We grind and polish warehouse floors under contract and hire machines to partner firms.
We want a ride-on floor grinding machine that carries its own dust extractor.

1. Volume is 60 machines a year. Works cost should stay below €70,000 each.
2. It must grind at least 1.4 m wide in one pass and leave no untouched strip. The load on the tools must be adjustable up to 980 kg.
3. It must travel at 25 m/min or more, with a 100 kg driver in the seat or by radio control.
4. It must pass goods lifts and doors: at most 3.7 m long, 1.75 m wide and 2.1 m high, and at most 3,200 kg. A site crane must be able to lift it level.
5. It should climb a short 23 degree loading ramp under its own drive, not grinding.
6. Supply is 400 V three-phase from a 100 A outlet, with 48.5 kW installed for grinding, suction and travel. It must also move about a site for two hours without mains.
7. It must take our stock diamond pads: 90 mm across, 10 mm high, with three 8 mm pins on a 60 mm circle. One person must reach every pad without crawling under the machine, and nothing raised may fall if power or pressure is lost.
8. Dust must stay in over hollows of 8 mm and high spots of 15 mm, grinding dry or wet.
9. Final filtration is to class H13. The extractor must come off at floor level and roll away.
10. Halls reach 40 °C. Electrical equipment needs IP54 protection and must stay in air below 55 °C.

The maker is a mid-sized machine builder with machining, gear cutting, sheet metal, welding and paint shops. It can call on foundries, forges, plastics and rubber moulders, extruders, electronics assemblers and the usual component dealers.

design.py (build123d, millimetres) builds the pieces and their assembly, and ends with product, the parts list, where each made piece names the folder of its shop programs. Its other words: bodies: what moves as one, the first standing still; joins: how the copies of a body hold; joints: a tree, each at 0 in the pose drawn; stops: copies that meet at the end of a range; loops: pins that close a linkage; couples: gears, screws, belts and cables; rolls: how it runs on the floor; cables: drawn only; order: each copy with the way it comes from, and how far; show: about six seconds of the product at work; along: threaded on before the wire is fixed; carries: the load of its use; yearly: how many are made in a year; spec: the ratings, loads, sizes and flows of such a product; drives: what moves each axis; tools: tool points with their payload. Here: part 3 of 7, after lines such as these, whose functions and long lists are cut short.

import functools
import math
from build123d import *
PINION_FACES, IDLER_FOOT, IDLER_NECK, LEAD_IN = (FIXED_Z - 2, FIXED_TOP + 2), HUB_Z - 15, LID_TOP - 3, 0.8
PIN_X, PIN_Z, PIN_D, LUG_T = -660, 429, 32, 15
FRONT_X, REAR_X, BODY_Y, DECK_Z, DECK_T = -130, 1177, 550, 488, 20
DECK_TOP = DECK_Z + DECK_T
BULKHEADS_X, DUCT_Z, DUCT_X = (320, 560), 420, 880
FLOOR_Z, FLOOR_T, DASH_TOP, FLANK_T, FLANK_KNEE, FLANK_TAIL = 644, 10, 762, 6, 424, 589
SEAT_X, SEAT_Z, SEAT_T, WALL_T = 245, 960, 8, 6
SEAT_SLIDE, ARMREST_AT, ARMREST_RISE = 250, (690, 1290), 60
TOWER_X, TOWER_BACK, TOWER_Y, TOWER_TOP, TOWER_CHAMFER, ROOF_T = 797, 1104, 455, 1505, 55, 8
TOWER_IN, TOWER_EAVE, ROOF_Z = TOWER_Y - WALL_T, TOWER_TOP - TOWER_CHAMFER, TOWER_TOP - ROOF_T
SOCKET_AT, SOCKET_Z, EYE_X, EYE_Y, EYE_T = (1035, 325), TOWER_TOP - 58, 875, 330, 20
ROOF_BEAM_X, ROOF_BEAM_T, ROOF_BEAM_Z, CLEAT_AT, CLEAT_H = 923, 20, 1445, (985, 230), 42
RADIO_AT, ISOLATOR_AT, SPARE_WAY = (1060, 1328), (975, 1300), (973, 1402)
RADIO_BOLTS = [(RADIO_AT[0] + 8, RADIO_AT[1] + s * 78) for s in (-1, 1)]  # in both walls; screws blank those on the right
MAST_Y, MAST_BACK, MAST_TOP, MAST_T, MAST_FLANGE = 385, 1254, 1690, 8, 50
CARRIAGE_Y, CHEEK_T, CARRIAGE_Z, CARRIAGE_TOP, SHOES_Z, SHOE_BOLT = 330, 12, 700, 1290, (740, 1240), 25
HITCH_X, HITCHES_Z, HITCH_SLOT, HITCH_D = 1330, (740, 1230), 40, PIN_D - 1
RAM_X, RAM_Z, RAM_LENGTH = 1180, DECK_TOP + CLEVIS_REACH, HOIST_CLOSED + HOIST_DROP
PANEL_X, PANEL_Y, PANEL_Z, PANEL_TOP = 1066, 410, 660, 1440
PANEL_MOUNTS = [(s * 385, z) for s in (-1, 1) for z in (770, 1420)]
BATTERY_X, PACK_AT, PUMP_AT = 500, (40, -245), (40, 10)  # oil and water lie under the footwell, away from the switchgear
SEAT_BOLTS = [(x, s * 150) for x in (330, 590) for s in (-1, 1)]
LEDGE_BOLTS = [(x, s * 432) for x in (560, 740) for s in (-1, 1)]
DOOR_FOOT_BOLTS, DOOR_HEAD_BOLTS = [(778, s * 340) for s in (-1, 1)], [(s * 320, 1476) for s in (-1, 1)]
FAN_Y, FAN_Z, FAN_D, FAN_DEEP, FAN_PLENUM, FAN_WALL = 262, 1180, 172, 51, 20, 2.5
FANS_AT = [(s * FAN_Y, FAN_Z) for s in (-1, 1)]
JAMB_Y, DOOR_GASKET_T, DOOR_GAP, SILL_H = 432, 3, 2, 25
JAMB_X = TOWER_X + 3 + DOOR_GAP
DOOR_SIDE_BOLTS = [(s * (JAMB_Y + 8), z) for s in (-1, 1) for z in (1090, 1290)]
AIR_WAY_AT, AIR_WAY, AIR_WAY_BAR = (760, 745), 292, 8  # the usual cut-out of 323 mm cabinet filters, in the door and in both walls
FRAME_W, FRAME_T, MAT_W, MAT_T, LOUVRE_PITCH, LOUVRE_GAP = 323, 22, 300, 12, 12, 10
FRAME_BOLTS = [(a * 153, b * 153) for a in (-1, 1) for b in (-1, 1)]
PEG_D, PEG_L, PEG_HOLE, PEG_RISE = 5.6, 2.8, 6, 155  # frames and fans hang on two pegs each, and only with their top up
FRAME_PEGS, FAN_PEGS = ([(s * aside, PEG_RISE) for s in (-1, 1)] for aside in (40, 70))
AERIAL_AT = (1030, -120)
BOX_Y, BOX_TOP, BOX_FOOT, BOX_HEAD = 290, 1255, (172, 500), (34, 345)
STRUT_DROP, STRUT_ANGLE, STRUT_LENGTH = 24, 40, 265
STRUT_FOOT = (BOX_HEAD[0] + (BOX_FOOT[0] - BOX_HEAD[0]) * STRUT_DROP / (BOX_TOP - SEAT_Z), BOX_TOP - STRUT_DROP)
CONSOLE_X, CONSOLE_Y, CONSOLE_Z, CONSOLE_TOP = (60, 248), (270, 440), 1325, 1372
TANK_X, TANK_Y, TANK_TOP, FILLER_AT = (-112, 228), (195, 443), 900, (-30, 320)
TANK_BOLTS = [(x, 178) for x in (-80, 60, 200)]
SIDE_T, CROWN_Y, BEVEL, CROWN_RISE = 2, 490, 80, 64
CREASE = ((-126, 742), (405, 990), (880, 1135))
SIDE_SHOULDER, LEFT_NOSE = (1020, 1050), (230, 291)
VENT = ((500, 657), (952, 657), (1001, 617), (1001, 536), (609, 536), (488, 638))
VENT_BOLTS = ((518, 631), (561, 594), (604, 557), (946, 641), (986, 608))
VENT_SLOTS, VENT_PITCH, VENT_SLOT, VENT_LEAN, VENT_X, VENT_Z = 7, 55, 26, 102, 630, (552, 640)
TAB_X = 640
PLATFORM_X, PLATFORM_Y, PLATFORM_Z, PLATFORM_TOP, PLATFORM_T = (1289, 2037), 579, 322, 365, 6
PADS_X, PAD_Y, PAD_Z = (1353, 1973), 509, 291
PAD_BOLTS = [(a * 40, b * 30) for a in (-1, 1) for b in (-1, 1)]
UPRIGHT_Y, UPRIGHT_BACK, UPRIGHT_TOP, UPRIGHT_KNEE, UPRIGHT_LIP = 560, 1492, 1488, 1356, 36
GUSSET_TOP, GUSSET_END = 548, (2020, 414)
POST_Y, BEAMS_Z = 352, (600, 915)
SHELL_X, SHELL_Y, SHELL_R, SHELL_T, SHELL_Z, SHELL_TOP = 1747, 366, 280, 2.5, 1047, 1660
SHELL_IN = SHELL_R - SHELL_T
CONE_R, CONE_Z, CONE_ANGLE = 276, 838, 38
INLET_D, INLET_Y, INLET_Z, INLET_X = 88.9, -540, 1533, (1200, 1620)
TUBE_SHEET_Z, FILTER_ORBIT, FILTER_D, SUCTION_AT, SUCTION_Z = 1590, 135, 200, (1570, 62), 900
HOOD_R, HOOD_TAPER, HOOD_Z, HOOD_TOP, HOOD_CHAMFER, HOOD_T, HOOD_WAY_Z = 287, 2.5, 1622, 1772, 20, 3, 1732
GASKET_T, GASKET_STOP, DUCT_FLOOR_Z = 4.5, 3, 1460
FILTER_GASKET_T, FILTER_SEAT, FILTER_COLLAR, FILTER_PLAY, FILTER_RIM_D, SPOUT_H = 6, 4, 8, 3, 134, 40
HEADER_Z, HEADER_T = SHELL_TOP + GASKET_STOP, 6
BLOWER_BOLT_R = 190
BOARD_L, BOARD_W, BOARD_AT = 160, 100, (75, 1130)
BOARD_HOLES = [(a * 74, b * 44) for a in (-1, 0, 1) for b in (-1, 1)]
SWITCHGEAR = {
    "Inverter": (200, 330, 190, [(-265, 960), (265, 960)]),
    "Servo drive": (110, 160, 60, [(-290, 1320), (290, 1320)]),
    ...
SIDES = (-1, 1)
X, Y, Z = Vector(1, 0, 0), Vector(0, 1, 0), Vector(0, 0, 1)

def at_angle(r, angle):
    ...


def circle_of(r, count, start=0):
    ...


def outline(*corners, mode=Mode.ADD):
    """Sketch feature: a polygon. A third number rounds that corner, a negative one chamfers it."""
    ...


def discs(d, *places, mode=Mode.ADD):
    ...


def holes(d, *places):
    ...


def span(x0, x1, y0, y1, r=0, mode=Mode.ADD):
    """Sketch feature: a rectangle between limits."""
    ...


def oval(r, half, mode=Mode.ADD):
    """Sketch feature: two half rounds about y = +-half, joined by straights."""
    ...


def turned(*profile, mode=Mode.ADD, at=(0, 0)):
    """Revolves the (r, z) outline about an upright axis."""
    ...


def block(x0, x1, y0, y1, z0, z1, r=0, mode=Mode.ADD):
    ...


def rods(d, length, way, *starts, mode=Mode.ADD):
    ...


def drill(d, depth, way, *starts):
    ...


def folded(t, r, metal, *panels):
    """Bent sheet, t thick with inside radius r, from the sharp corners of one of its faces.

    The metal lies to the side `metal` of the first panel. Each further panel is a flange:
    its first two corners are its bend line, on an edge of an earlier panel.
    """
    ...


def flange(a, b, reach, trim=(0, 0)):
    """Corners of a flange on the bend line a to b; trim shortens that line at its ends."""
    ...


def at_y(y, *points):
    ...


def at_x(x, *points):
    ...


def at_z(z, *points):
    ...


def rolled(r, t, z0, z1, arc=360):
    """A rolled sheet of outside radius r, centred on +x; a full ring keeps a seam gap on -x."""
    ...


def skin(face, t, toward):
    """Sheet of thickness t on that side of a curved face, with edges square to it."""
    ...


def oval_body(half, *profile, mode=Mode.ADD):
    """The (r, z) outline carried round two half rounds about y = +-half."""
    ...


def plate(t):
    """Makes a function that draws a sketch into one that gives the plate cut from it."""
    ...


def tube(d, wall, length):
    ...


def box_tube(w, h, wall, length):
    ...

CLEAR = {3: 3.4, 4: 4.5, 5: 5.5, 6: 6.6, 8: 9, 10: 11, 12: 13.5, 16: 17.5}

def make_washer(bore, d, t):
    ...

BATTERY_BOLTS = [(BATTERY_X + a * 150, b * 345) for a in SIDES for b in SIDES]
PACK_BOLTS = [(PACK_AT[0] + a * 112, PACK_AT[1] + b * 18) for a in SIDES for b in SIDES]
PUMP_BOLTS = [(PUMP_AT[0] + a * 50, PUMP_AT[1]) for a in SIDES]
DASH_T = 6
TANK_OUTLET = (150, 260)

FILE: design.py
def crown_arc():
    """Centre and radius of the crease along the top of the red covers, and the step from it to their inner edge."""
    arc = Edge.make_three_point_arc(*CREASE)
    chord = (Vector(CREASE[2]) - Vector(CREASE[0])).normalized()
    return arc.arc_center, arc.radius, Z.cross(chord) * CROWN_RISE


def crown_z(x, inner=False):
    centre, radius, step = crown_arc()
    centre += step * inner
    return centre.Y + math.sqrt(radius**2 - (x - centre.X) ** 2)


TAB_BOLT = (TAB_X, round(crown_z(TAB_X, True)) - 24)


def air_ways(*places):
    """Sketch feature: the cut-out behind a filter, as nine windows; the bars between them back the mat."""
    pitch = (AIR_WAY + AIR_WAY_BAR) / 3
    with Locations(*places):
        with GridLocations(pitch, pitch, 3, 3):
            RectangleRounded(pitch - AIR_WAY_BAR, pitch - AIR_WAY_BAR, 4)


def make_side_wall(s):
    """Runs under the red cover and rises as the tower's side."""
    y, nose = s * TOWER_Y, SEAT_X if s < 0 else FRONT_X + DASH_T + 1
    face = at_y(y, (TOWER_X, TOWER_EAVE), (TOWER_BACK, TOWER_EAVE), (TOWER_BACK, DECK_TOP), (nose, DECK_TOP), (nose, DASH_TOP), (TOWER_X, DASH_TOP))
    with BuildPart() as wall:
        folded(WALL_T, 8, -s * Y, face, flange(face[0], face[1], (Z - s * Y) * TOWER_CHAMFER))
        with BuildSketch(Plane.XZ.offset(-y)):
            with BuildLine():
                top = ThreePointArc(*[(x, crown_z(x, True) + SIDE_T) for x in (nose, 400, TOWER_X)])
                Polyline(top @ 1, (TOWER_X, DASH_TOP - 20), (nose, DASH_TOP - 20), top @ 0)
            make_face()
        extrude(amount=s * WALL_T)
        with BuildSketch(Plane.XZ.offset(-y)):  # behind the red cover
            air_ways(AIR_WAY_AT)
            discs(PEG_HOLE, *[(AIR_WAY_AT[0] + a, AIR_WAY_AT[1] + b) for a, b in FRAME_PEGS])
        extrude(amount=s * WALL_T, mode=Mode.SUBTRACT)
        drill(5, WALL_T, -s * Y, *at_y(y, *VENT_BOLTS, *[(AIR_WAY_AT[0] + a, AIR_WAY_AT[1] + b) for a, b in FRAME_BOLTS]))
        drill(CLEAR[5], WALL_T, -s * Y, *at_y(y, TAB_BOLT))
        if s < 0:
            drill(50, WALL_T, Y, *at_y(y, SPARE_WAY))
            drill(CLEAR[5], WALL_T, Y, *at_y(y, *RADIO_BOLTS))
        else:
            drill(50, WALL_T, -Y, *at_y(y, ISOLATOR_AT))
            drill(5, WALL_T, -Y, *at_y(y, *RADIO_BOLTS))
            drill(CLEAR[5], WALL_T, -Y, *[(ISOLATOR_AT[0] + a * 45, y, ISOLATOR_AT[1]) for a in SIDES])
    return wall.part


def make_left_wall():
    return make_side_wall(-1)


def make_right_wall():
    return make_side_wall(1)


def pegs(*places):
    """Feature: locating pegs under the face z = 0."""
    for place in places:
        turned((0, -PEG_L), (PEG_D / 2, -PEG_L, -LEAD_IN), (PEG_D / 2, 0), (0, 0), at=place)


def make_filter_frame():
    """Louvres that shed spray, over a pocket for the mat; z = 0 is the outside of the wall or door."""
    with BuildPart() as frame:
        block(-FRAME_W / 2, FRAME_W / 2, -FRAME_W / 2, FRAME_W / 2, 0, FRAME_T, 6)
        block(-MAT_W / 2, MAT_W / 2, -MAT_W / 2, MAT_W / 2, 0, MAT_T, 8, Mode.SUBTRACT)
        with BuildSketch(Plane.YZ):
            for y in range(LOUVRE_PITCH - AIR_WAY // 2, AIR_WAY // 2 - LOUVRE_GAP, LOUVRE_PITCH):
                outline((y, MAT_T), (y + LOUVRE_GAP, MAT_T), (y + LOUVRE_GAP - LOUVRE_PITCH, FRAME_T), (y - LOUVRE_PITCH, FRAME_T))
        extrude(amount=AIR_WAY / 2, both=True, mode=Mode.SUBTRACT)
        drill(CLEAR[5], FRAME_T, Z, *at_z(0, *FRAME_BOLTS))
        pegs(*FRAME_PEGS)
    return frame.part


@plate(MAT_T)
def make_filter_mat():
    RectangleRounded(MAT_W, MAT_W, 8)


ROOF_Y = TOWER_Y - TOWER_CHAMFER - 4.4
ELBOW_BOLTS = [(DUCT_X + x, y) for x, y in circle_of(58, 2, 20)]
CLEAT_BOLTS = [(CLEAT_AT[0] + s * 32, CLEAT_AT[1]) for s in SIDES]


def tower_section(low, gap=0):
    """Corners of the room between the tower's sides, from that height up."""
    y, top = TOWER_IN - gap, ROOF_Z - gap
    knee = TOWER_EAVE - 2.6 - gap
    half = [(y, low), (y, knee - 4), (y - 3, knee + 3), (y - (top - knee), top)]
    return half + [(-a, b) for a, b in half[::-1]]


@plate(ROOF_T)
def make_roof():
    span(TOWER_X, TOWER_BACK, -ROOF_Y, ROOF_Y)
    holes(80, (DUCT_X, 0))
    holes(70.4, SOCKET_AT)
    holes(22.3, AERIAL_AT)
    holes(8, *ELBOW_BOLTS, *CLEAT_BOLTS)


BACK_WAY, BACK_LEADS = (100, 610), {"extractor": (15, 10, 14), "camera": (-15, -10, 6)}


@plate(ROOF_T)
def make_tower_back():
    outline(*tower_section(DECK_TOP))
    holes(8, *PANEL_MOUNTS)
    holes(90, BACK_WAY)  # leads of the extractor and the rear camera


def roof_beam(low=ROOF_BEAM_Z - 23):
    """Sketch feature: a beam from wall to wall under one foot of each lifting eye."""
    outline(*tower_section(low))
    span(-PANEL_Y - 4, PANEL_Y + 4, ROOF_BEAM_Z - 50, ROOF_BEAM_Z, 10, Mode.SUBTRACT)


@plate(ROOF_BEAM_T)
def make_door_header():
    """Its legs run down to the seat plate as the door's jambs; welded from behind, clear of door and gasket."""
    roof_beam(SEAT_Z + 1)
    span(-JAMB_Y, JAMB_Y, SEAT_Z - 20, ROOF_BEAM_Z - 23, 10, Mode.SUBTRACT)
    holes(6, *DOOR_HEAD_BOLTS, *DOOR_SIDE_BOLTS)


@plate(6)
def make_door_sill():
    """Stands on the seat plate, between the jambs."""
    span(-JAMB_Y + 0.5, JAMB_Y - 0.5, SEAT_Z, SEAT_Z + SILL_H)


@plate(DOOR_GASKET_T)
def make_door_gasket():
    """Self-adhesive closed-cell EPDM, drawn free; the door squeezes it by a third on header, jambs and sill."""
    outline(*tower_section(SEAT_Z + 7, 2))
    outline(*[(s * y, z) for s in SIDES for y, z in ((JAMB_Y + 1, SEAT_Z + SILL_H - 1), (JAMB_Y + 1, ROOF_BEAM_Z - 8), (PANEL_Y - 5, ROOF_BEAM_Z + 20))[::s]], mode=Mode.SUBTRACT)
    holes(CLEAR[6], *DOOR_HEAD_BOLTS, *DOOR_SIDE_BOLTS)


@plate(ROOF_BEAM_T)
def make_roof_beam():
    roof_beam()


FAN_HOLES = [(a * 100, b * (FRAME_W / 2 + 14)) for a in SIDES for b in SIDES]  # beyond the frame, so that the fan stays on the door while its mat is changed
FAN_BOLTS, INTAKE_BOLTS = ([(y + a, z + b) for y, z in FANS_AT for a, b in places] for places in (FAN_HOLES, FRAME_BOLTS))


def make_tower_door():
    """Lifts out once the armrest is up and the seat has slid forward."""
    face = at_x(TOWER_X, *tower_section(SEAT_Z + 3, 1.5))
    with BuildPart() as door:
        folded(3, 3, X, face, flange(face[0], face[-1], -34 * X))
        drill(CLEAR[6], 3, X, *at_x(TOWER_X, *DOOR_HEAD_BOLTS, *DOOR_SIDE_BOLTS))
        drill(CLEAR[6], 3, Z, *at_z(SEAT_Z, *DOOR_FOOT_BOLTS))
        drill(CLEAR[4], 3, X, *at_x(TOWER_X, *FAN_BOLTS))
        drill(CLEAR[5], 3, X, *at_x(TOWER_X, *INTAKE_BOLTS))
        with BuildSketch(Plane.YZ.offset(TOWER_X)):
            air_ways(*FANS_AT)
            discs(PEG_HOLE, *[(y + a, z + b) for y, z in FANS_AT for a, b in FRAME_PEGS + FAN_PEGS])
        extrude(amount=3, mode=Mode.SUBTRACT)
    return door.part


@plate(EYE_T)
def make_lifting_eye():
    """The machine is craned level by both eyes and a sling round the lift's cross shaft; the eyes alone bear twice its weight."""
    outline((-70, 0), (-46, 0), (-24, 26, 8), (24, 26, 8), (46, 0), (70, 0), (36, 44, 10), (-36, 44, 10))


def make_cable_cleat():
    """Takes the pull of the trailing mains cable off the isolator while no boom is fitted."""
    with BuildPart() as cleat:
        block(-45, 45, -20, 20, 0, CLEAT_H, 8)
        drill(32, 40, Y, (0, -20, CLEAT_H / 2))
        drill(CLEAR[8], CLEAT_H, Z, *[(x - CLEAT_AT[0], 0, 0) for x, _ in CLEAT_BOLTS])
    return cleat.part


def make_boom_socket():
    return tube(70, 5, 85)


@plate(4)
def make_socket_floor():
    """Shuts the boom socket off from the switchgear under it."""
    Circle(35)


MAST_CAP_BOLTS = [(s * (MAST_Y - 32), MAST_TOP - 36) for s in SIDES]

def make_mast_channel(s):
    y, top, shoulder = s * MAST_Y, MAST_TOP - 6, MAST_TOP - 36
    web = at_y(y, (TOWER_BACK, DECK_TOP), (MAST_BACK, DECK_TOP), (MAST_BACK, top - 8), (MAST_BACK - 16, top - 8), (MAST_BACK - 16, top), (TOWER_BACK + 34, top), (TOWER_BACK + 16, shoulder + 8), (TOWER_BACK + 16, shoulder), (TOWER_BACK, shoulder))
    with BuildPart() as channel:
        folded(MAST_T, 10, -s * Y, web, flange(web[0], web[-1], -s * MAST_FLANGE * Y), flange(web[1], web[2], -s * MAST_FLANGE * Y))
        drill(8, MAST_T, -X, *at_x(MAST_BACK, MAST_CAP_BOLTS[s > 0]))
    return channel.part


def make_left_channel():
    return make_mast_channel(-1)


def make_right_channel():
    return make_mast_channel(1)


@plate(MAST_T)
def make_mast_tie():
    span(-MAST_Y + 20, MAST_Y - 20, 1577, 1645, 4)


def make_mast_cap():
    back = MAST_BACK + 6
    top = at_z(MAST_TOP, (back, -MAST_Y), (back, MAST_Y), (TOWER_BACK + 34, MAST_Y), (TOWER_BACK + 34, -MAST_Y))
    with BuildPart() as cap:
        folded(6, 8, -Z, top, flange(top[0], top[1], -52 * Z))
        drill(CLEAR[8], 6, -X, *at_x(back, *MAST_CAP_BOLTS))
    return cap.part


@plate(CHEEK_T)
def make_carriage_cheek():
    """The extractor hangs in the foot of the slots. Once its castors stand, the carriage runs on to the end of the stroke with 15 mm of slot to spare."""
    front, back = TOWER_BACK + 30, HITCH_X + 30
    outline((front, CARRIAGE_Z, 5), (back, CARRIAGE_Z, 10), (back, CARRIAGE_Z + 110, 10), (1290, CARRIAGE_Z + 160, 30), (1290, CARRIAGE_TOP - 170, 30), (back, CARRIAGE_TOP - 120, 10), (back, CARRIAGE_TOP + 10, 10), (front, CARRIAGE_TOP + 10, 5))
    with Locations(*[(HITCH_X, z + HITCH_SLOT / 2) for z in HITCHES_Z]):
        SlotOverall(HITCH_SLOT + HITCH_D, HITCH_D + 2, rotation=90, mode=Mode.SUBTRACT)
    holes(10, *[(RAM_X - 1 + a * SHOE_BOLT, z) for z in SHOES_Z for a in SIDES])


def make_carriage_beam():
    return box_tube(80, 40, 4, 2 * (CARRIAGE_Y - CHEEK_T))


SHOE_T, SHOE_SEAT, SHOE_BEVEL = MAST_Y - MAST_T - CARRIAGE_Y - 0.8, 23, 7


def make_slide_shoe():
    with BuildPart() as shoe:
        Box(MAST_BACK - TOWER_BACK - 2 * MAST_T - 1.2, 70, SHOE_T, align=(Align.CENTER, Align.CENTER, Align.MIN))
        chamfer(shoe.edges().group_by(Axis.Z)[-1], SHOE_BEVEL)
        with Locations((-SHOE_BOLT, 0, SHOE_T), (SHOE_BOLT, 0, SHOE_T)):
            CounterBoreHole(CLEAR[10] / 2, 11, SHOE_T - SHOE_SEAT)
    return shoe.part


# ---------------------------------------------------------------- red side covers

SIDE_Y = BODY_Y - SIDE_T


def cover_corners():
    """Where the shoulder bevel's inner edge meets the crown, and where it meets the rear bevel."""
    peak, shoulder = Vector(CREASE[2]), Vector(SIDE_SHOULDER)
    along = (shoulder - peak).normalized()
    start = peak + Z.cross(along) * BEVEL
    centre, radius, step = crown_arc()
    foot = (centre + step - start).dot(along)
    apex = start + along * (foot - math.sqrt(foot**2 - (centre + step - start).length ** 2 + radius**2))
    corner = start + along * ((shoulder.X + BEVEL - start.X) / along.X)
    return (apex.X, apex.Y), (corner.X, corner.Y)


def cover_nose(s):
    return LEFT_NOSE if s < 0 else (CREASE[0][0], CREASE[0][0])


def vent_slots(grow=0, mode=Mode.ADD):
    for k in range(VENT_SLOTS):
        x = VENT_X + k * VENT_PITCH
        outline((x - grow, VENT_Z[0], 1), (x + VENT_SLOT + grow, VENT_Z[0], 1), (x + VENT_SLOT + grow - VENT_LEAN, VENT_Z[1], 1), (x - grow - VENT_LEAN, VENT_Z[1], 1), mode=mode)


def make_side_cover(s):
    y, inner, wall, low = s * SIDE_Y, s * CROWN_Y, s * (TOWER_Y + 1), DECK_TOP + 2
    (foot, nose), (apex, corner) = cover_nose(s), cover_corners()
    face = at_y(y, CREASE[2], SIDE_SHOULDER, (SIDE_SHOULDER[0], low), (FLANK_TAIL + 1, low), (FLANK_KNEE + 1, FLOOR_Z + 2), (foot, FLOOR_Z + 2), (nose, crown_z(nose)))
    shoulder = flange(face[0], face[1], Z, (0.3, 0.8))[:2] + flange(*at_y(inner, corner, apex), Z, (0.8, 0.3))[:2]
    rear = [(SIDE_SHOULDER[0], y, SIDE_SHOULDER[1] - 0.8), face[2], *at_y(inner, (corner[0], low), (corner[0], corner[1] - 0.8))]
    panels = [face, shoulder, rear, flange(shoulder[2], shoulder[3], (wall - inner) * Y), flange(rear[2], rear[3], (wall - inner) * Y)]
    if s < 0:
        panels.append(flange(face[5], face[6], (wall - y) * Y, (0, 1)))
    with BuildPart() as cover:
        folded(SIDE_T, SIDE_T, s * Y, *panels)
        with BuildSketch(Plane.XZ.offset(-y)):
            with BuildLine():
                crease = ThreePointArc(*[(x, crown_z(x)) for x in (nose + 4, CREASE[1][0], CREASE[2][0] - 1.5)])
                Polyline(crease @ 1, (CREASE[1][0], 800), crease @ 0)
            make_face()
        extrude(amount=-s * SIDE_T)
        with BuildSketch(Plane.XZ.offset(-y)):
            vent_slots(2)
            discs(CLEAR[5], *VENT_BOLTS)
        extrude(amount=-s * SIDE_T, mode=Mode.SUBTRACT)
    return cover.part


def make_crown(s):
    """The rolled bevel along the top of a red cover."""
    step, nose, (apex, _) = crown_arc()[2], cover_nose(s)[1] + (3 if s > 0 else 2), cover_corners()  # the right one starts behind the front wall
    ruling = Vector(step.X, s * (CROWN_Y - SIDE_Y), step.Y)
    crease = [Vector(x, s * SIDE_Y, crown_z(x)) for x in (CREASE[0][0] - 60, CREASE[1][0], CREASE[2][0] + 100)]
    way = ruling.normalized()
    section = Edge.make_three_point_arc(*[p - way * ((p - crease[1]).dot(way) + 40) for p in crease])
    face, middle = Face.extrude(section, way * 170), crease[1] + ruling / 2
    peak, top = Vector(CREASE[2][0] - 0.3, s * SIDE_Y, CREASE[2][1]), Vector(apex[0] - 0.3, s * CROWN_Y, apex[1])
    for origin, normal in (((0, s * (SIDE_Y - 0.1), 0), Y), ((0, s * CROWN_Y, 0), Y), (peak, (top - peak).cross(Z + s * Y)), ((nose, 0, 0), X)):
        normal = normal if normal.dot(middle - Vector(origin)) > 0 else -normal
        face = face.split(Plane(origin, z_dir=normal)).face()
    with BuildPart() as crown:
        skin(face, SIDE_T, Z)
    return crown.part


def make_cap_strip(s):
    """The rolled strip from the crown in to the side wall."""
    ends = (cover_nose(s)[1] + 2, CREASE[1][0], cover_corners()[0][0] - 0.5)
    edge = Edge.make_three_point_arc(*[(x, s * (CROWN_Y - 0.1), crown_z(x, True)) for x in ends])
    with BuildPart() as strip:
        skin(Face.extrude(edge, s * (TOWER_Y + 1.1 - CROWN_Y) * Y), SIDE_T, Z)
    return strip.part


def make_left_cover():
    return make_side_cover(-1)


def make_right_cover():
    return make_side_cover(1)


def make_left_crown():
    return make_crown(-1)


def make_right_crown():
    return make_crown(1)


def make_left_cap_strip():
    return make_cap_strip(-1)


def make_right_cap_strip():
    return make_cap_strip(1)


@plate(5)
def make_cover_tab():
    x, z = TAB_BOLT
    outline((x - 25, z - 14, 4), (x + 25, z - 14, 4), (x + 25, crown_z(x + 25, True) - 0.1), (x - 25, crown_z(x - 25, True) - 0.1))
    holes(5, TAB_BOLT)


@plate(1.5)
def make_vent_plate():
    outline(*[(*corner, 3) for corner in VENT])
    vent_slots(mode=Mode.SUBTRACT)
    holes(CLEAR[5], *VENT_BOLTS)


# ---------------------------------------------------------------- driver's place

CONTROLS_WAY = (722, 375)
SEAT_LEADS = {"console": (-8, -6, 9), "stop": (8, 8, 6), "seat": (8, -6, 5), "display": (-8, 8, 7), "camera": (0, -15, 6)}


@plate(SEAT_T)
def make_seat_plate():
    span(SEAT_X, JAMB_X + 12, -TOWER_IN + 1, TOWER_IN - 1)
    holes(CLEAR[8], *LEDGE_BOLTS)
    holes(8, *SEAT_BOLTS)
    holes(6, *DOOR_FOOT_BOLTS)
    holes(50, CONTROLS_WAY)


BOX_OUT = TOWER_IN - 2
BOX_SIDE = ((BOX_FOOT[0], SEAT_Z), (BOX_FOOT[1], SEAT_Z), (BOX_HEAD[1], BOX_TOP), (BOX_HEAD[0], BOX_TOP))


def make_storage_box():
    face = at_y(BOX_Y, *BOX_SIDE)
    with BuildPart() as box:
        folded(3, 3, Y, face, flange(face[0], face[3], (BOX_OUT - 3 - BOX_Y) * Y, (2, 6)), flange(face[1], face[2], (BOX_OUT - 3 - BOX_Y) * Y, (2, 6)))
    return box.part


def make_box_side():
    """Outer side of the storage box, with the flange that tops it."""
    face = at_y(BOX_OUT, *BOX_SIDE[:2], (BOX_HEAD[1], BOX_TOP + 3), (BOX_HEAD[0], BOX_TOP + 3))
    with BuildPart() as side:
        folded(3, 3, -Y, face, flange(face[3], (BOX_HEAD[0] + 150, BOX_OUT, BOX_TOP + 3), (BOX_Y - BOX_OUT) * Y))
    return side.part


STRUT = Plane((STRUT_FOOT[0], (BOX_Y + BOX_OUT) / 2, STRUT_FOOT[1]), x_dir=Vector(-1, 0, 0).rotate(Axis.Y, STRUT_ANGLE), z_dir=Z.rotate(Axis.Y, STRUT_ANGLE))
DISPLAY_AT = 170
DISPLAY_BOLTS = [(a * 37.5, b * 37.5) for a in SIDES for b in SIDES]  # VESA 75


def make_display_strut():
    half, lean = (BOX_OUT - BOX_Y) / 2 - 9, math.degrees(math.atan2(BOX_TOP - SEAT_Z, BOX_FOOT[0] - BOX_HEAD[0])) - STRUT_ANGLE
    x, z = at_angle(100, 180 + lean)
    web = at_z(0, (0, -half), (STRUT_LENGTH, -half), (STRUT_LENGTH, half), (0, half))
    with BuildPart() as strut:
        folded(3, 3, -Z, web, *[at_y(s * half, (0, 0), (STRUT_LENGTH, 0), (STRUT_LENGTH, -38), (x, z)) for s in SIDES])
        drill(CLEAR[4], 3, -Z, *[(DISPLAY_AT + a, b, 0) for a, b in DISPLAY_BOLTS])
    return strut.part


def make_display():
    with BuildPart() as display:
        block(-100, 100, -78, 78, 0, 56, 10)
        chamfer(display.edges().group_by(Axis.Z)[-1], 4)
        block(-84, 84, -62, 62, 54, 56, mode=Mode.SUBTRACT)
        rods(12, 14, Z, (-55, -68.5, 52))  # dimmer knob
        drill(4, 12, Z, *at_z(0, *DISPLAY_BOLTS))
    return display.part


CONSOLE_BOLTS = [(x, (CONSOLE_Y[0] + CONSOLE_Y[1]) / 2) for x in (75, 233)]
JOYSTICK_AT, STOP_AT, KNOBS_AT = (175, 325), (215, 410), ((160, 412), (115, 412))
CONSOLE_WAY, KEY_AT = (215, 325), (212, 368)
BUTTONS_AT = [(x, y) for x in (88, 122) for y in (292, 324, 380)]


def hip_wing():
    """Fullest in its middle plane, drawn in toward both faces; a knob stands on its front rim."""
    with BuildPart() as wing:
        for y, inset in ((-240, 16), (-248, 4), (-268, 0), (-288, 4), (-296, 16)):
            with BuildSketch(Plane.XZ.offset(-y)):
                outline((780, 1505 - inset, 30), (560, 1495 - inset, 220), (395 + inset, 1365, 130), (412 + inset, 1160 + inset, 110), (750, 1135 + inset, 30))
        loft(ruled=True)
        for y, grow in ((-238, 16), (-254, 2), (-268, 0), (-282, 6), (-298, 30)):
            with BuildSketch(Plane.XZ.offset(-y)):
                with Locations((500, 1318)):
                    SlotOverall(166 + grow, 96 + grow, rotation=84)
        loft(mode=Mode.SUBTRACT)
        rods(12, 22, -Y, (422, -284, 1325))
        rods(20, 14, -Y, (422, -304, 1325))
    return wing.part


SLIDE_X, SLIDE_TOP, ARMREST_Y = (265, 680), SEAT_Z + 24, (300, 345)


def seat_runner(x0, x1, play=0, mode=Mode.ADD):
    """Feature: the seat's T-shaped runner, or its way."""
    block(x0, x1, -90 - play, 90 + play, SLIDE_TOP - 14 - play, SLIDE_TOP - 6 + play, mode=mode)
    block(x0, x1, -70 - play, 70 + play, SLIDE_TOP - 6, SLIDE_TOP + 1, mode=mode)


def armrest_stop(angle, play=0, mode=Mode.ADD):
    """Feature: the lug that ends the armrest's swing, or its way."""
    x, z = ARMREST_AT
    with BuildSketch(Plane.XY.offset(z)) as section:
        span(x + 22 - play, x + 32 + play, ARMREST_Y[0], ARMREST_Y[0] + 8 + play)
    revolve(section.sketch, Axis((x, 0, z), -Y), angle, mode=mode)


def make_seat_slide():
    with BuildPart() as slide:
        block(300, 620, -175, 175, SEAT_Z, SEAT_Z + 6, 10)
        block(SLIDE_X[0] - 10, SLIDE_X[1] + 10, -120, 120, SEAT_Z, SLIDE_TOP, 10)
        seat_runner(*SLIDE_X, 0.1, Mode.SUBTRACT)
        drill(CLEAR[8], 6, Z, *at_z(SEAT_Z, *SEAT_BOLTS))
    return slide.part


def make_seat():
    """Suspension base, cushion with its switch, back, left hip wing with its hand hole, and the armrest's pivot."""
    x, z = ARMREST_AT
    with BuildPart() as chair:
        block(270, SLIDE_X[1], -120, 120, SLIDE_TOP + 0.1, SEAT_Z + 45, 20)
        with BuildSketch(Plane.XZ):
            outline((110, 1005, 20), (700, 1005, 15), (790, 1490, 30), (705, 1500, 35), (640, 1230, 200), (610, 1070, 40), (330, 1070, 300), (110, 1095, 35))
        extrude(amount=250, both=True)
        fillet([e for e in chair.edges() if abs(abs(e.center().Y) - 250) < 0.01], 14)
        seat_runner(SLIDE_X[0] + SEAT_SLIDE, SLIDE_X[1])
        add(hip_wing())
        rods(76, ARMREST_Y[0] - 245, Y, (x, 245, z))
        rods(30, ARMREST_Y[1] - ARMREST_Y[0], Y, (x, ARMREST_Y[0], z))
        rods(50, 5, Y, (x, ARMREST_Y[1], z))
        armrest_stop(20)
    return chair.part


def make_armrest():
    """Carries the controls, and folds up."""
    (x, z), y = ARMREST_AT, ARMREST_Y[0] + 0.1
    with BuildPart() as arm:
        rods(76, ARMREST_Y[1] - 0.1 - y, Y, (x, y, z))
        rods(36, 260, -X, (x, 323, z + 2))
        block(420, 500, 300, 350, 1274, CONSOLE_Z - 8, 8)
        block(CONSOLE_X[0], 545, *CONSOLE_Y, CONSOLE_Z - 8, CONSOLE_Z, 12)
        drill(30.1, 50, Y, (x, y, z))
        armrest_stop(20 + ARMREST_RISE, 0.2, Mode.SUBTRACT)
        drill(5, 8, -Z, *at_z(CONSOLE_Z, *CONSOLE_BOLTS))
        drill(24, 8, -Z, *at_z(CONSOLE_Z, CONSOLE_WAY, STOP_AT))
    return arm.part


def make_arm_pad():
    with BuildPart() as pad:
        with BuildSketch(Plane.XZ.offset(-CONSOLE_Y[0] - 5)):
            outline((255, CONSOLE_Z), (540, CONSOLE_Z), (556, 1372, 14), (420, 1392, 150), (255, 1358, 14))
        extrude(amount=-110)
        fillet([e for e in pad.edges() if e.center().Z > CONSOLE_Z + 1 and e.bounding_box().size.Y < 1], 10)
    return pad.part


def make_console():
    top = at_z(CONSOLE_TOP, *[(CONSOLE_X[a], CONSOLE_Y[b]) for a, b in ((0, 0), (1, 0), (1, 1), (0, 1))])
    with BuildPart() as console:
        folded(2, 2, -Z, top, *[flange(top[k - 1], top[k], (CONSOLE_Z - CONSOLE_TOP) * Z, (4.3, 4.3)) for k in range(4)])
        drill(40, 2, -Z, *at_z(CONSOLE_TOP, JOYSTICK_AT))
        drill(22.3, 2, -Z, *at_z(CONSOLE_TOP, STOP_AT, KEY_AT, *KNOBS_AT, *BUTTONS_AT))
        drill(CLEAR[5], 2, -Z, *at_z(CONSOLE_TOP, *CONSOLE_BOLTS))
    return console.part


def panel_device(hole, *head):
    """A control that is clamped in a round hole by its own nut; z = 0 is the panel's front."""
    with BuildPart() as device:
        turned((0, -34), (hole / 2 - 1, -34), (hole / 2 - 1, -14), (hole / 2, -14), (hole / 2, 0), *head)
    return device.part


def make_panel_nut(hole):
    with BuildPart() as nut:
        turned((hole / 2, 0), (hole / 2 + 3.5, 0), (hole / 2 + 3.5, 5, -0.5), (hole / 2, 5))
    return nut.part


def make_push_button():
    return panel_device(22, (14.8, 0), (14.8, 9, -1.5), (11.5, 9), (11.5, 12, -1), (0, 12))


def make_knob():
    return panel_device(22, (14.8, 0), (14.8, 6), (11, 6), (10, 26, -1.5), (0, 26))


def make_stop_button():
    return panel_device(22, (14.8, 0), (14.8, 11), (10, 11), (10, 20), (20, 20), (20, 39, 8), (0, 39))


def make_joystick():
    return panel_device(39.6, (27, 0), (27, 5), (18, 14), (18, 20), (7, 36), (6, 62), (13, 68), (13, 92, 9), (0, 92))


TANK_T, TANK_BASE = 2, FLOOR_Z + 3


@plate(3)
def make_tank_base():
    span(TANK_X[0] - 4, TANK_X[1] + 4, TANK_BOLTS[0][1] - 14, TANK_Y[1] + 4, 4)
    holes(CLEAR[5], *TANK_BOLTS)
    holes(16, TANK_OUTLET)


def make_tank_wrap():
    top = at_z(TANK_TOP, *[(TANK_X[a], TANK_Y[b]) for a, b in ((0, 0), (1, 0), (1, 1), (0, 1))])
    with BuildPart() as wrap:
        folded(TANK_T, 20, -Z, top, flange(top[3], top[0], (TANK_BASE - TANK_TOP) * Z), flange(top[1], top[2], (TANK_BASE - TANK_TOP) * Z))
        drill(50, TANK_T, -Z, *at_z(TANK_TOP, FILLER_AT))
    return wrap.part


@plate(TANK_T)
def make_tank_end():
    inset = TANK_T + 0.1
    outline((TANK_X[0] + inset, TANK_BASE), (TANK_X[1] - inset, TANK_BASE), (TANK_X[1] - inset, TANK_TOP - inset, 20), (TANK_X[0] + inset, TANK_TOP - inset, 20))


TAIL_LENGTH = 18


def make_hose_tail():
    with BuildPart() as tail:
        turned((4, -TAIL_LENGTH), (5.5, -TAIL_LENGTH), (6.5, -12), (5.5, -12), (5.5, -3), (11, -3), (11, 0), (7.9, 0), (7.9, 3), (4, 3))
    return tail.part


def make_filler_neck():
    with BuildPart() as neck:
        turned((25, 0), (28.4, 0), (28.4, 12), (30, 12, -1), (30, 26, -1.5), (25, 26, -0.5))
    return neck.part


def make_filler_cap():
    with BuildPart() as cap:
        turned((30, 14), (36, 14), (36, 32, 4), (0, 32), (0, 26), (30, 26))
    return cap.part


# ---------------------------------------------------------------- supply, drives and hydraulics

def ears(wide, high):
    """Fixing holes of a unit: four on a wide one, else two."""
    return [(a * (wide / 2 - 15), s * (high / 2 + 9)) for s in SIDES for a in (SIDES if wide > 150 else (0,))]


def make_switchgear(wide, high, deep):
    """A unit on its foot plate, with a step for its terminals at each end."""
    foot = wide / 2 if wide > 150 else min(wide / 2, 30)
    with BuildPart() as unit:
        block(-foot, foot, -high / 2 - 18, high / 2 + 18, 0, 3, 4)
        block(-wide / 2, wide / 2, -high / 2, high / 2, 0, 0.65 * deep)
        block(-wide / 2 + 3, wide / 2 - 3, -0.32 * high, 0.32 * high, 0.65 * deep, deep, 4)
        drill(CLEAR[5], 3, Z, *at_z(0, *ears(wide, high)))
        if wide > 150:  # air ways of its heat sink
            with Locations((0, 0, 0.22 * deep + 5)):
                with GridLocations(12, 0, wide // 12 - 1, 1):
                    Box(9, high, 0.44 * deep, mode=Mode.SUBTRACT)
    return unit.part


BOARD_POSTS = [(BOARD_AT[0] + b, BOARD_AT[1] + a) for a, b in BOARD_HOLES]


@plate(5)
def make_main_panel():
    span(-PANEL_Y, PANEL_Y, PANEL_Z, PANEL_TOP, 8)
    holes(CLEAR[8], *PANEL_MOUNTS)
    holes(5, *[(y + a, z + b) for wide, high, _, places in SWITCHGEAR.values() for y, z in places for a, b in ears(wide, high)])
    holes(3, *BOARD_POSTS)


@plate(1.6)
def make_controller_board():
    RectangleRounded(BOARD_L, BOARD_W, 3)
    holes(3.2, *BOARD_HOLES)


def make_battery():
    with BuildPart() as battery:
        block(-220, 220, -318, 318, 0, 385, 8)
        block(-190, 190, -365, 365, 0, 6, 8)
        with Locations((0, 0, 385)):
            with GridLocations(106, 102, 4, 6):
                Box(100, 96, 16)
        rods(22, 22, Z, (159, -255, 393), (159, 255, 393))
        drill(CLEAR[10], 6, Z, *[(x - BATTERY_X, y, 0) for x, y in BATTERY_BOLTS])
    return battery.part


def make_power_pack():
    """Oil tank, valve block, motor and accumulator along y, on a foot plate."""
    with BuildPart() as pack:
        block(-125, 125, -30, 30, 0, 6, 8)
        block(-60, 60, -40, 40, 6, 116, 4)
        block(-85, 85, -235, -40, 8, 112, 12)
        rods(40, 14, Z, (40, -190, 112))  # filler with dipstick
        rods(114, 165, Y, (0, 40, 64))
        rods(64, 130, Y, (-88, 50, 70))
        rods(36, 34, -X, *[(-60, s * 19, z) for s in SIDES for z in (50, 92)])  # coils: raise, lower, hoist and float
        drill(CLEAR[8], 6, Z, *[(x - PACK_AT[0], y - PACK_AT[1], 0) for x, y in PACK_BOLTS])
    return pack.part


def make_water_pump():
    with BuildPart() as pump:
        block(-62, 62, -20, 20, 0, 4, 5)
        block(-32, 32, -40, 20, 4, 80, 6)
        rods(62, 100, Y, (0, 20, 45))
        drill(CLEAR[6], 4, Z, *[(x - PUMP_AT[0], 0, 0) for x, _ in PUMP_BOLTS])
    return pump.part


def make_radio():
    with BuildPart() as radio:
        block(-26, 20, -88, 88, 0, 34, 6)
        drill(5, 12, Z, (8, -78, 0), (8, 78, 0))
    return radio.part


def make_aerial():
    return panel_device(22, (25, 0), (25, 6), (21, 40, 16), (0, 40))


def make_isolator():
    with BuildPart() as isolator:
        block(-62, 62, -53, 53, 0, 62, 6)
        with BuildSketch(Plane.XY.offset(44)):  # the lid's seam
            span(-63, 63, -54, 54)
            span(-61, 61, -52, 52, 5, Mode.SUBTRACT)
        extrude(amount=1.5, mode=Mode.SUBTRACT)
        lid_screws = [(a * 51, b * 42) for a in SIDES for b in SIDES]
        drill(11, 4, -Z, *at_z(62, *lid_screws))
        rods(8, 3, Z, *at_z(58, *lid_screws))
        rods(44, 6, Z, (25, 0, 62))
        block(18, 32, -24, 24, 68, 84, 4)
        rods(42, 28, Y, (-25, 53, 31))
        drill(5, 14, Z, (-45, 0, 0), (45, 0, 0))
        drill(58, 4, Z, (0, 0, 0))  # rear entry
    return isolator.part


def make_fan():
    """Draws on the whole mat through its plenum, and blows into the tower; z = 0 is the door's inside."""
    r, back = FAN_D / 2, FAN_PLENUM + FAN_DEEP
    with BuildPart() as fan:
        block(-FRAME_W / 2, FRAME_W / 2, -FRAME_W / 2, FRAME_W / 2, 0, FAN_PLENUM, 6)
        for x, y in FAN_HOLES:  # ears
            block(x - 10, x + 10, y - math.copysign(20, y), y + math.copysign(7, y), 0, 14, 4)
        block(-AIR_WAY / 2, AIR_WAY / 2, -AIR_WAY / 2, AIR_WAY / 2, 0, FAN_PLENUM - FAN_WALL, 4, Mode.SUBTRACT)
        rods(FAN_D, FAN_DEEP, Z, (0, 0, FAN_PLENUM))
        turned((0, 0), (r - 3, 0), (r - 3, back - 4), (36, back - 4), (36, FAN_PLENUM + 4), (0, FAN_PLENUM + 4), mode=Mode.SUBTRACT)
        with BuildSketch(Plane.XY.offset(back - 4)):
            Circle(r - 3)
            Circle(36, mode=Mode.SUBTRACT)
            for angle in (0, 90):
                Rectangle(FAN_D, 8, rotation=angle, mode=Mode.SUBTRACT)
        extrude(amount=4, mode=Mode.SUBTRACT)
        for ring in range(42, 80, 8):  # finger guard
            turned((ring, back - 3), (ring + 2, back - 3), (ring + 2, back), (ring, back))
        drill(4, 14, Z, *at_z(0, *FAN_HOLES))
        drill(5, 16, Z, *at_z(0, *FRAME_BOLTS))
        pegs(*FAN_PEGS)
    return fan.part


Y_PIECE_X, Y_PIECE_Y = 150, 95


def make_y_piece():
    """Joins the two head hoses to the 76 mm hose; z = 0 is its flange on the bulkhead."""
    with BuildPart() as piece:
        block(-80, 80, -50, 50, 0, 4, 10)
        with BuildSketch(Plane.XY.offset(30)):
            SlotCenterToCenter(2 * Y_PIECE_Y, 80)
        extrude(amount=70)
        for cut, mode in ((0, Mode.ADD), (4, Mode.SUBTRACT)):
            rods(76 - cut, 100, Z, (0, 0, -60), mode=mode)
            rods(60 - cut, 60, Z, (-Y_PIECE_Y, 0, 90), (Y_PIECE_Y, 0, 90), mode=mode)
        with BuildSketch(Plane.XY.offset(32)):
            SlotCenterToCenter(2 * Y_PIECE_Y, 76)
        extrude(amount=66, mode=Mode.SUBTRACT)
        drill(CLEAR[8], 4, Z, (-65, 0, 0), (65, 0, 0))
    return piece.part


def bent_pipe(d, wall, lead, radius, angle, tail):
    """Feature: a pipe that starts up z, then bends toward +x."""
    with BuildLine(Plane.XZ) as path:
        start = Line((0, -lead), (0, 0))
        bend = JernArc((0, 0), (0, 1), radius, -angle)
        PolarLine(bend @ 1, tail, 90 - angle)
    with BuildSketch(Plane.XY.offset(-lead)) as section:
        Circle(d / 2)
        Circle(d / 2 - wall, mode=Mode.SUBTRACT)
    sweep(section.sketch, path.line)


ELBOW_R, ELBOW_TAIL, ELBOW_TURN, ELBOW_STUB, ELBOW_FLANGE_T, CUFF_LAP = 48, 45, -70, 110, 5, 28
DECK_ELBOW_TOP = DECK_TOP + 62


def make_roof_elbow():
    """Its stub reaches below the roof beams, where the hose's cuff and clamp have room."""
    with BuildPart() as elbow:
        bent_pipe(76, 2, ELBOW_STUB, ELBOW_R, 90, ELBOW_TAIL)
        turned((37, 0), (70, 0), (70, ELBOW_FLANGE_T), (37, ELBOW_FLANGE_T))
        drill(CLEAR[8], ELBOW_FLANGE_T, Z, (0, -58, 0), (0, 58, 0))
    return elbow.part


def make_deck_elbow():
    with BuildPart() as elbow:
        bent_pipe(76, 2, DECK_ELBOW_TOP - DUCT_Z - ELBOW_R, ELBOW_R, 90, ELBOW_TAIL)
    return elbow.part


# ---------------------------------------------------------------- dust extractor

BLOWER_BOLTS = [(SHELL_X + x, y) for x, y in circle_of(BLOWER_BOLT_R, 4, 45)]


def make_platform():
    top = at_z(PLATFORM_TOP, (PLATFORM_X[0], -PLATFORM_Y), (PLATFORM_X[1], -PLATFORM_Y), (PLATFORM_X[1], PLATFORM_Y), (PLATFORM_X[0], PLATFORM_Y))
    with BuildPart() as platform:
        folded(PLATFORM_T, 8, -Z, top, *[flange(top[k - 1], top[k], (PLATFORM_Z - PLATFORM_TOP) * Z, (14.3, 14.3)) for k in range(4)])
        drill(CLEAR[10], PLATFORM_T, -Z, *at_z(PLATFORM_TOP, *BLOWER_BOLTS))
    return platform.part


def make_castor_pad():
    seat = at_z(0, (-50, -56), (50, -56), (50, 56), (-50, 56))
    rise = (PLATFORM_TOP - PLATFORM_T - PAD_Z) * Z
    with BuildPart() as pad:
        folded(8, 10, Z, seat, flange(seat[0], seat[1], rise), flange(seat[2], seat[3], rise))
        drill(8, 8, Z, *at_z(0, *PAD_BOLTS))
    return pad.part


UPRIGHT_T, GRILLE_AT = 4, (1395, 868)


def make_upright(s):
    y, front, lip = s * UPRIGHT_Y, PLATFORM_X[0] + 2, -s * UPRIGHT_LIP * Y
    face = at_y(y, (front, PLATFORM_TOP), (UPRIGHT_BACK, PLATFORM_TOP), (UPRIGHT_BACK, UPRIGHT_KNEE), (front + 72, UPRIGHT_TOP), (front, UPRIGHT_TOP))
    with BuildPart() as upright:
        folded(UPRIGHT_T, 4, -s * Y, face, flange(face[0], face[4], lip), flange((UPRIGHT_BACK, y, GUSSET_TOP + 4), face[2], lip, (0, 3.6)), flange(face[2], face[3], lip, (3.6, 6)))
        if s > 0:  # sounder grille
            drill(8, UPRIGHT_T, -Y, *[(GRILLE_AT[0] + a, y, GRILLE_AT[1] + b) for a in range(-26, 27, 13) for b in range(-26, 27, 13) if math.hypot(a, b) < 33])
    return upright.part


def make_gusset(s):
    y, lip = s * UPRIGHT_Y, -s * UPRIGHT_LIP * Y
    face = at_y(y, (UPRIGHT_BACK + 0.1, PLATFORM_TOP), (GUSSET_END[0], PLATFORM_TOP), GUSSET_END, (UPRIGHT_BACK + 0.1, GUSSET_TOP))
    with BuildPart() as gusset:
        folded(UPRIGHT_T, 4, -s * Y, face, flange(face[2], face[3], lip, (6.6, 3)), flange(face[1], face[2], lip, (0, 6.6)))
        with BuildSketch(Plane.XZ.offset(-y)):
            outline((1808, 385, 3), (1906, 385, 3), (1906, 397, 3), (1808, 423, 3))
        extrude(amount=s * UPRIGHT_T, mode=Mode.SUBTRACT)
    return gusset.part


def make_left_upright():
    return make_upright(-1)


def make_right_upright():
    return make_upright(1)


def make_left_gusset():
    return make_gusset(-1)


def make_right_gusset():
    return make_gusset(1)


def make_post():
    with BuildPart() as post:
        add(box_tube(60, 40, 4, UPRIGHT_TOP - 40 - PLATFORM_TOP))
        drill(PIN_D, 40, Y, *[(0, -20, z - PLATFORM_TOP) for z in HITCHES_Z])
    return post.part


def make_top_beam():
    return box_tube(60, 40, 4, 2 * (UPRIGHT_Y - UPRIGHT_T))


def make_cross_beam():
    return box_tube(40, 40, 3, 2 * POST_Y + 30)


@plate(6)
def make_shell_web():
    span(HITCH_X + 30, SHELL_X - SHELL_R, SHELL_Z, UPRIGHT_TOP - 42)
    holes(50, *[((HITCH_X + 30 + SHELL_X - SHELL_R) / 2, z) for z in (1140, 1245, 1350)])


def shell_half(*cuts):
    """One rolled half of the shell, on the +y side, from the middle of one flat to the middle of the other."""
    r = SHELL_R
    with BuildLine(Plane.XY.offset(SHELL_Z)) as plan:
        Line((r, 0.05), (r, SHELL_Y))
        ThreePointArc((r, SHELL_Y), (0, SHELL_Y + r), (-r, SHELL_Y))
        Line((-r, SHELL_Y), (-r, 0.05))
    faces = [Face.extrude(edge, (SHELL_TOP - SHELL_Z) * Z) for edge in plan.edges()]
    with BuildPart() as half:
        for face in faces:
            inward = Vector(0, min(face.center().Y, SHELL_Y), face.center().Z) - face.center()
            skin(face.cut(*cuts).face() if cuts else face, SHELL_T, inward)
    return half.part


def make_filter_shell():
    return shell_half()


def make_cyclone_shell():
    """Stands turned half round; the inlet enters it along its wall."""
    with BuildPart() as way:
        with BuildSketch(Plane.YZ):
            with Locations((-INLET_Y + 0.2, INLET_Z)):
                SlotOverall(INLET_D + 4.6, INLET_D + 0.3)
        extrude(amount=SHELL_R + 20)
    return shell_half(way.part)


def inner_wall(top):
    """Half round that closes a chamber inside the shell."""
    with BuildPart() as wall:
        rolled(SHELL_IN, SHELL_T, SHELL_Z + 4, top, 178)
    return wall.part


def make_cyclone_wall():
    return inner_wall(TUBE_SHEET_Z)


def make_filter_wall():
    """Lower than the chamber: the air comes in over it."""
    return inner_wall(DUCT_FLOOR_Z)


SUCTION = (SUCTION_AT[0] - SHELL_X, SUCTION_AT[1])
FILTERS = [(x, y + SHELL_Y) for x, y in circle_of(FILTER_ORBIT, 3, 90)]
FILTER_BOLTS = [(x, y + SHELL_Y) for x, y in [(0, 0), *circle_of(190, 3, 30)]]


@plate(4)
def make_shell_floor():
    oval(SHELL_IN - 0.2, SHELL_Y)
    holes(2 * CONE_R - 22, (0, -SHELL_Y), (0, SHELL_Y))
    holes(76.5, SUCTION)
    holes(6, (0, 0))  # airs the room under the duct floor


@plate(4)
def make_duct_floor():
    """Leads the air across to the filters, and keeps the vacuum off the shell's flat sides."""
    span(-SHELL_IN, SHELL_IN, 45 - SHELL_Y, SHELL_Y - 45)
    holes(2 * SHELL_IN, (0, -SHELL_Y), (0, SHELL_Y))
    holes(76.5, SUCTION)


@plate(6)
def make_tube_sheet():
    oval(SHELL_IN - 0.2, SHELL_Y)
    holes(194.2, (0, -SHELL_Y))
    holes(FILTER_D + 2 * FILTER_PLAY, *FILTERS)
    holes(76.5, SUCTION)
    holes(116, (190, -66))
    holes(6, *FILTER_BOLTS)


def make_vortex_finder():
    with BuildPart() as finder:
        rolled(97, 2, 0, 260)
    return finder.part


RIM_W, RIM_T = 26, 6


@plate(6)
def make_plenum_divider():
    y, top = SHELL_IN, SHELL_TOP
    outline((-y, TUBE_SHEET_Z + 6), (y, TUBE_SHEET_Z + 6), (y, top - RIM_T), (-y, top - RIM_T))


def make_suction_pipe():
    return tube(76.1, 2.9, TUBE_SHEET_Z + 12 - SUCTION_Z)


def make_inlet_pipe():
    return tube(INLET_D, 3.2, INLET_X[1] - INLET_X[0])


HEADER_BOLTS = [(x, y + s * SHELL_Y) for s in SIDES for x, y in [at_angle(SHELL_IN - RIM_W / 2, s * a) for a in (0, 60, 120, 180)]] + [(s * (SHELL_IN - RIM_W / 2), t * RIM_W / 2) for s in SIDES for t in SIDES]
HOOD_POSTS = [(s * 200, t * 170) for s in SIDES for t in SIDES]
VALVE_BOLT, RECEIVER_Y = 42, -330
PULSE_Y, PULSE_Z, PULSE_D, PULSE_L = SHELL_Y + FILTER_ORBIT / 4, 50, 88.9, 460
PULSE_BOLTS = [(a * 170, PULSE_Y + b * 54) for a in SIDES for b in SIDES]

PORT_D, PORT_PITCH, PORT_BORE, PORT_Z, PORT_SEAT, PORT_END = 26.44, 1.814, 20, 25, 30, 42  # G3/4
VALVE_SIDES = [1 if y > PULSE_Y else -1 for _, y in FILTERS]


def rim_outline():
    oval(SHELL_IN - 0.2, SHELL_Y)
    oval(SHELL_IN - RIM_W, SHELL_Y, Mode.SUBTRACT)
    span(RIM_W / 2 - SHELL_IN, SHELL_IN - RIM_W / 2, -RIM_W, RIM_W)


@plate(RIM_T)
def make_shell_rim():
    rim_outline()
    holes(6, *HEADER_BOLTS)


@plate(GASKET_T)
def make_header_gasket():
    """Closed-cell EPDM, drawn free; the header squeezes it by a third, down to the sleeves that its holes grip."""
    rim_outline()
    holes(11.8, *HEADER_BOLTS)


def half_header(s):
    """Sketch feature: the top of one chamber, with its screws and the hood's posts."""
    oval(SHELL_IN, SHELL_Y)
    span(-SHELL_R, SHELL_R, s * 0.5, -s * (SHELL_Y + SHELL_R), mode=Mode.SUBTRACT)
    holes(CLEAR[6], *[(x, y) for x, y in HEADER_BOLTS if s * y > 0])
    holes(6, *[(x, y) for x, y in HOOD_POSTS if s * y > 0])


@plate(HEADER_T)
def make_header_plate():
    """Stays on the cyclone, with the air set."""
    half_header(-1)
    holes(6, *[(s * 70, RECEIVER_Y) for s in SIDES])


@plate(HEADER_T)
def make_filter_lid():
    """20 kg with its valves and their tank, whose leads and air line unplug; it is lifted by the hood's posts."""
    half_header(1)
    holes(6, *[(x + s * VALVE_BOLT, y) for x, y in FILTERS for s in SIDES])
    holes(6, *PULSE_BOLTS)
    holes(26, *FILTERS)


def make_filter():
    """H13 cartridge, 1.28 m2, that hangs by its collar; the clamp centres it by the rim of its mouth."""
    with BuildPart() as cartridge:
        turned((0, -480), (FILTER_D / 2, -480, -3), (FILTER_D / 2, 0), (FILTER_D / 2 + 12, 0), (FILTER_D / 2 + 12, FILTER_COLLAR, -1),
               (FILTER_RIM_D / 2, FILTER_COLLAR), (FILTER_RIM_D / 2, FILTER_COLLAR + 8, -FILTER_PLAY), (60, FILTER_COLLAR + 8), (60, -470), (0, -470))
    return cartridge.part


def make_filter_gasket():
    """Drawn free; the clamp squeezes it by a third."""
    return make_washer(FILTER_D + 0.4, FILTER_D + 24, FILTER_GASKET_T)


@plate(6)
def make_filter_clamp():
    """Presses the three collars all round, down to its spacers."""
    discs(480, (0, SHELL_Y))
    holes(FILTER_RIM_D + 0.4, *FILTERS)
    holes(CLEAR[6], *FILTER_BOLTS)


def make_pulse_valve():
    with BuildPart() as valve:
        block(-52, 52, -22, 22, 0, 6, 8)
        turned((0, 6), (32, 6), (32, 44, -4), (16, 44), (16, 80, -2), (0, 80))
        turned((9, -40), (12, -40), (12, 0), (9, 0))
        rods(34, PORT_END, Y, (0, 0, PORT_Z))
        drill(PORT_D, PORT_END - PORT_SEAT + 2, -Y, (0, PORT_END, PORT_Z))
        drill(PORT_BORE, PORT_END - 14, -Y, (0, PORT_END, PORT_Z))
        drill(CLEAR[6], 6, Z, (-VALVE_BOLT, 0, 0), (VALVE_BOLT, 0, 0))
    return valve.part


def make_pulse_tank():
    """The valves sit on it by full-bore nipples: a pulse of 50 ms gives some 180 l/s against the 65 that each cartridge draws. The air set fills it again in 40 s."""
    reach = 3 * FILTER_ORBIT / 4 - PORT_SEAT
    with BuildPart() as tank:
        with BuildSketch(Plane.XY.offset(PULSE_Z)):
            outline((-PULSE_L / 2, PULSE_Y), (PULSE_L / 2, PULSE_Y), (PULSE_L / 2, PULSE_Y + PULSE_D / 2, 12), (-PULSE_L / 2, PULSE_Y + PULSE_D / 2, 12))
        revolve(axis=Axis((0, PULSE_Y, PULSE_Z), X))
        for x, _ in PULSE_BOLTS[::2]:
            block(x - 15, x + 15, PULSE_Y - 62, PULSE_Y + 62, 0, 6, 4)
        for (x, _), s in zip(FILTERS, VALVE_SIDES):
            rods(PORT_D, reach, s * Y, (x, PULSE_Y, PORT_Z))
            drill(PORT_BORE, reach, s * Y, (x, PULSE_Y, PORT_Z))
        rods(16, PULSE_D / 2 + 14, -Y, (0, PULSE_Y, PULSE_Z))  # push-in fitting
        drill(8, PULSE_D / 2 + 14, -Y, (0, PULSE_Y, PULSE_Z))
        drill(PULSE_D - 6, PULSE_L - 20, X, (10 - PULSE_L / 2, PULSE_Y, PULSE_Z))
        drill(CLEAR[6], 6, Z, *at_z(0, *PULSE_BOLTS))
    return tank.part


def make_air_set():
    """Small compressor beside its receiver."""
    with BuildPart() as air:
        block(-82, 82, -25, 25, 0, 5, 6)
        with BuildSketch(Plane.XY.offset(45)):
            outline((0, -200), (43, -200, 25), (43, 200, 25), (0, 200))
        revolve(axis=Axis((0, 0, 45), Y))
        block(35, 125, 45, 150, 8, 80, 8)
        drill(CLEAR[6], 5, Z, (-70, 0, 0), (70, 0, 0))
    return air.part


def hood_shell():
    top_r, knee, inset = HOOD_R - HOOD_TAPER, HOOD_TOP - HOOD_CHAMFER, HOOD_T * math.tan(math.pi / 8)
    with BuildPart() as shell:
        oval_body(SHELL_Y, (0, HOOD_TOP - HOOD_T), (top_r - HOOD_CHAMFER - inset, HOOD_TOP - HOOD_T, 6), (top_r - HOOD_T, knee - inset, 6), (HOOD_R - HOOD_T, HOOD_Z), (HOOD_R, HOOD_Z),
                  (top_r, knee, 6 + HOOD_T), (top_r - HOOD_CHAMFER, HOOD_TOP, 6 + HOOD_T), (0, HOOD_TOP))
    return shell.part


def make_hood():
    with BuildPart() as hood:
        add(hood_shell())
        drill(CLEAR[6], HOOD_T, -Z, *at_z(HOOD_TOP, *HOOD_POSTS))
        drill(20.5, 12, X, (-HOOD_R - 2, 0, HOOD_WAY_Z))
    return hood.part


CONE_T, CONE_MOUTH = 2, 85
CONE_FOOT = CONE_R - (SHELL_Z - CONE_Z) * math.tan(math.radians(CONE_ANGLE))
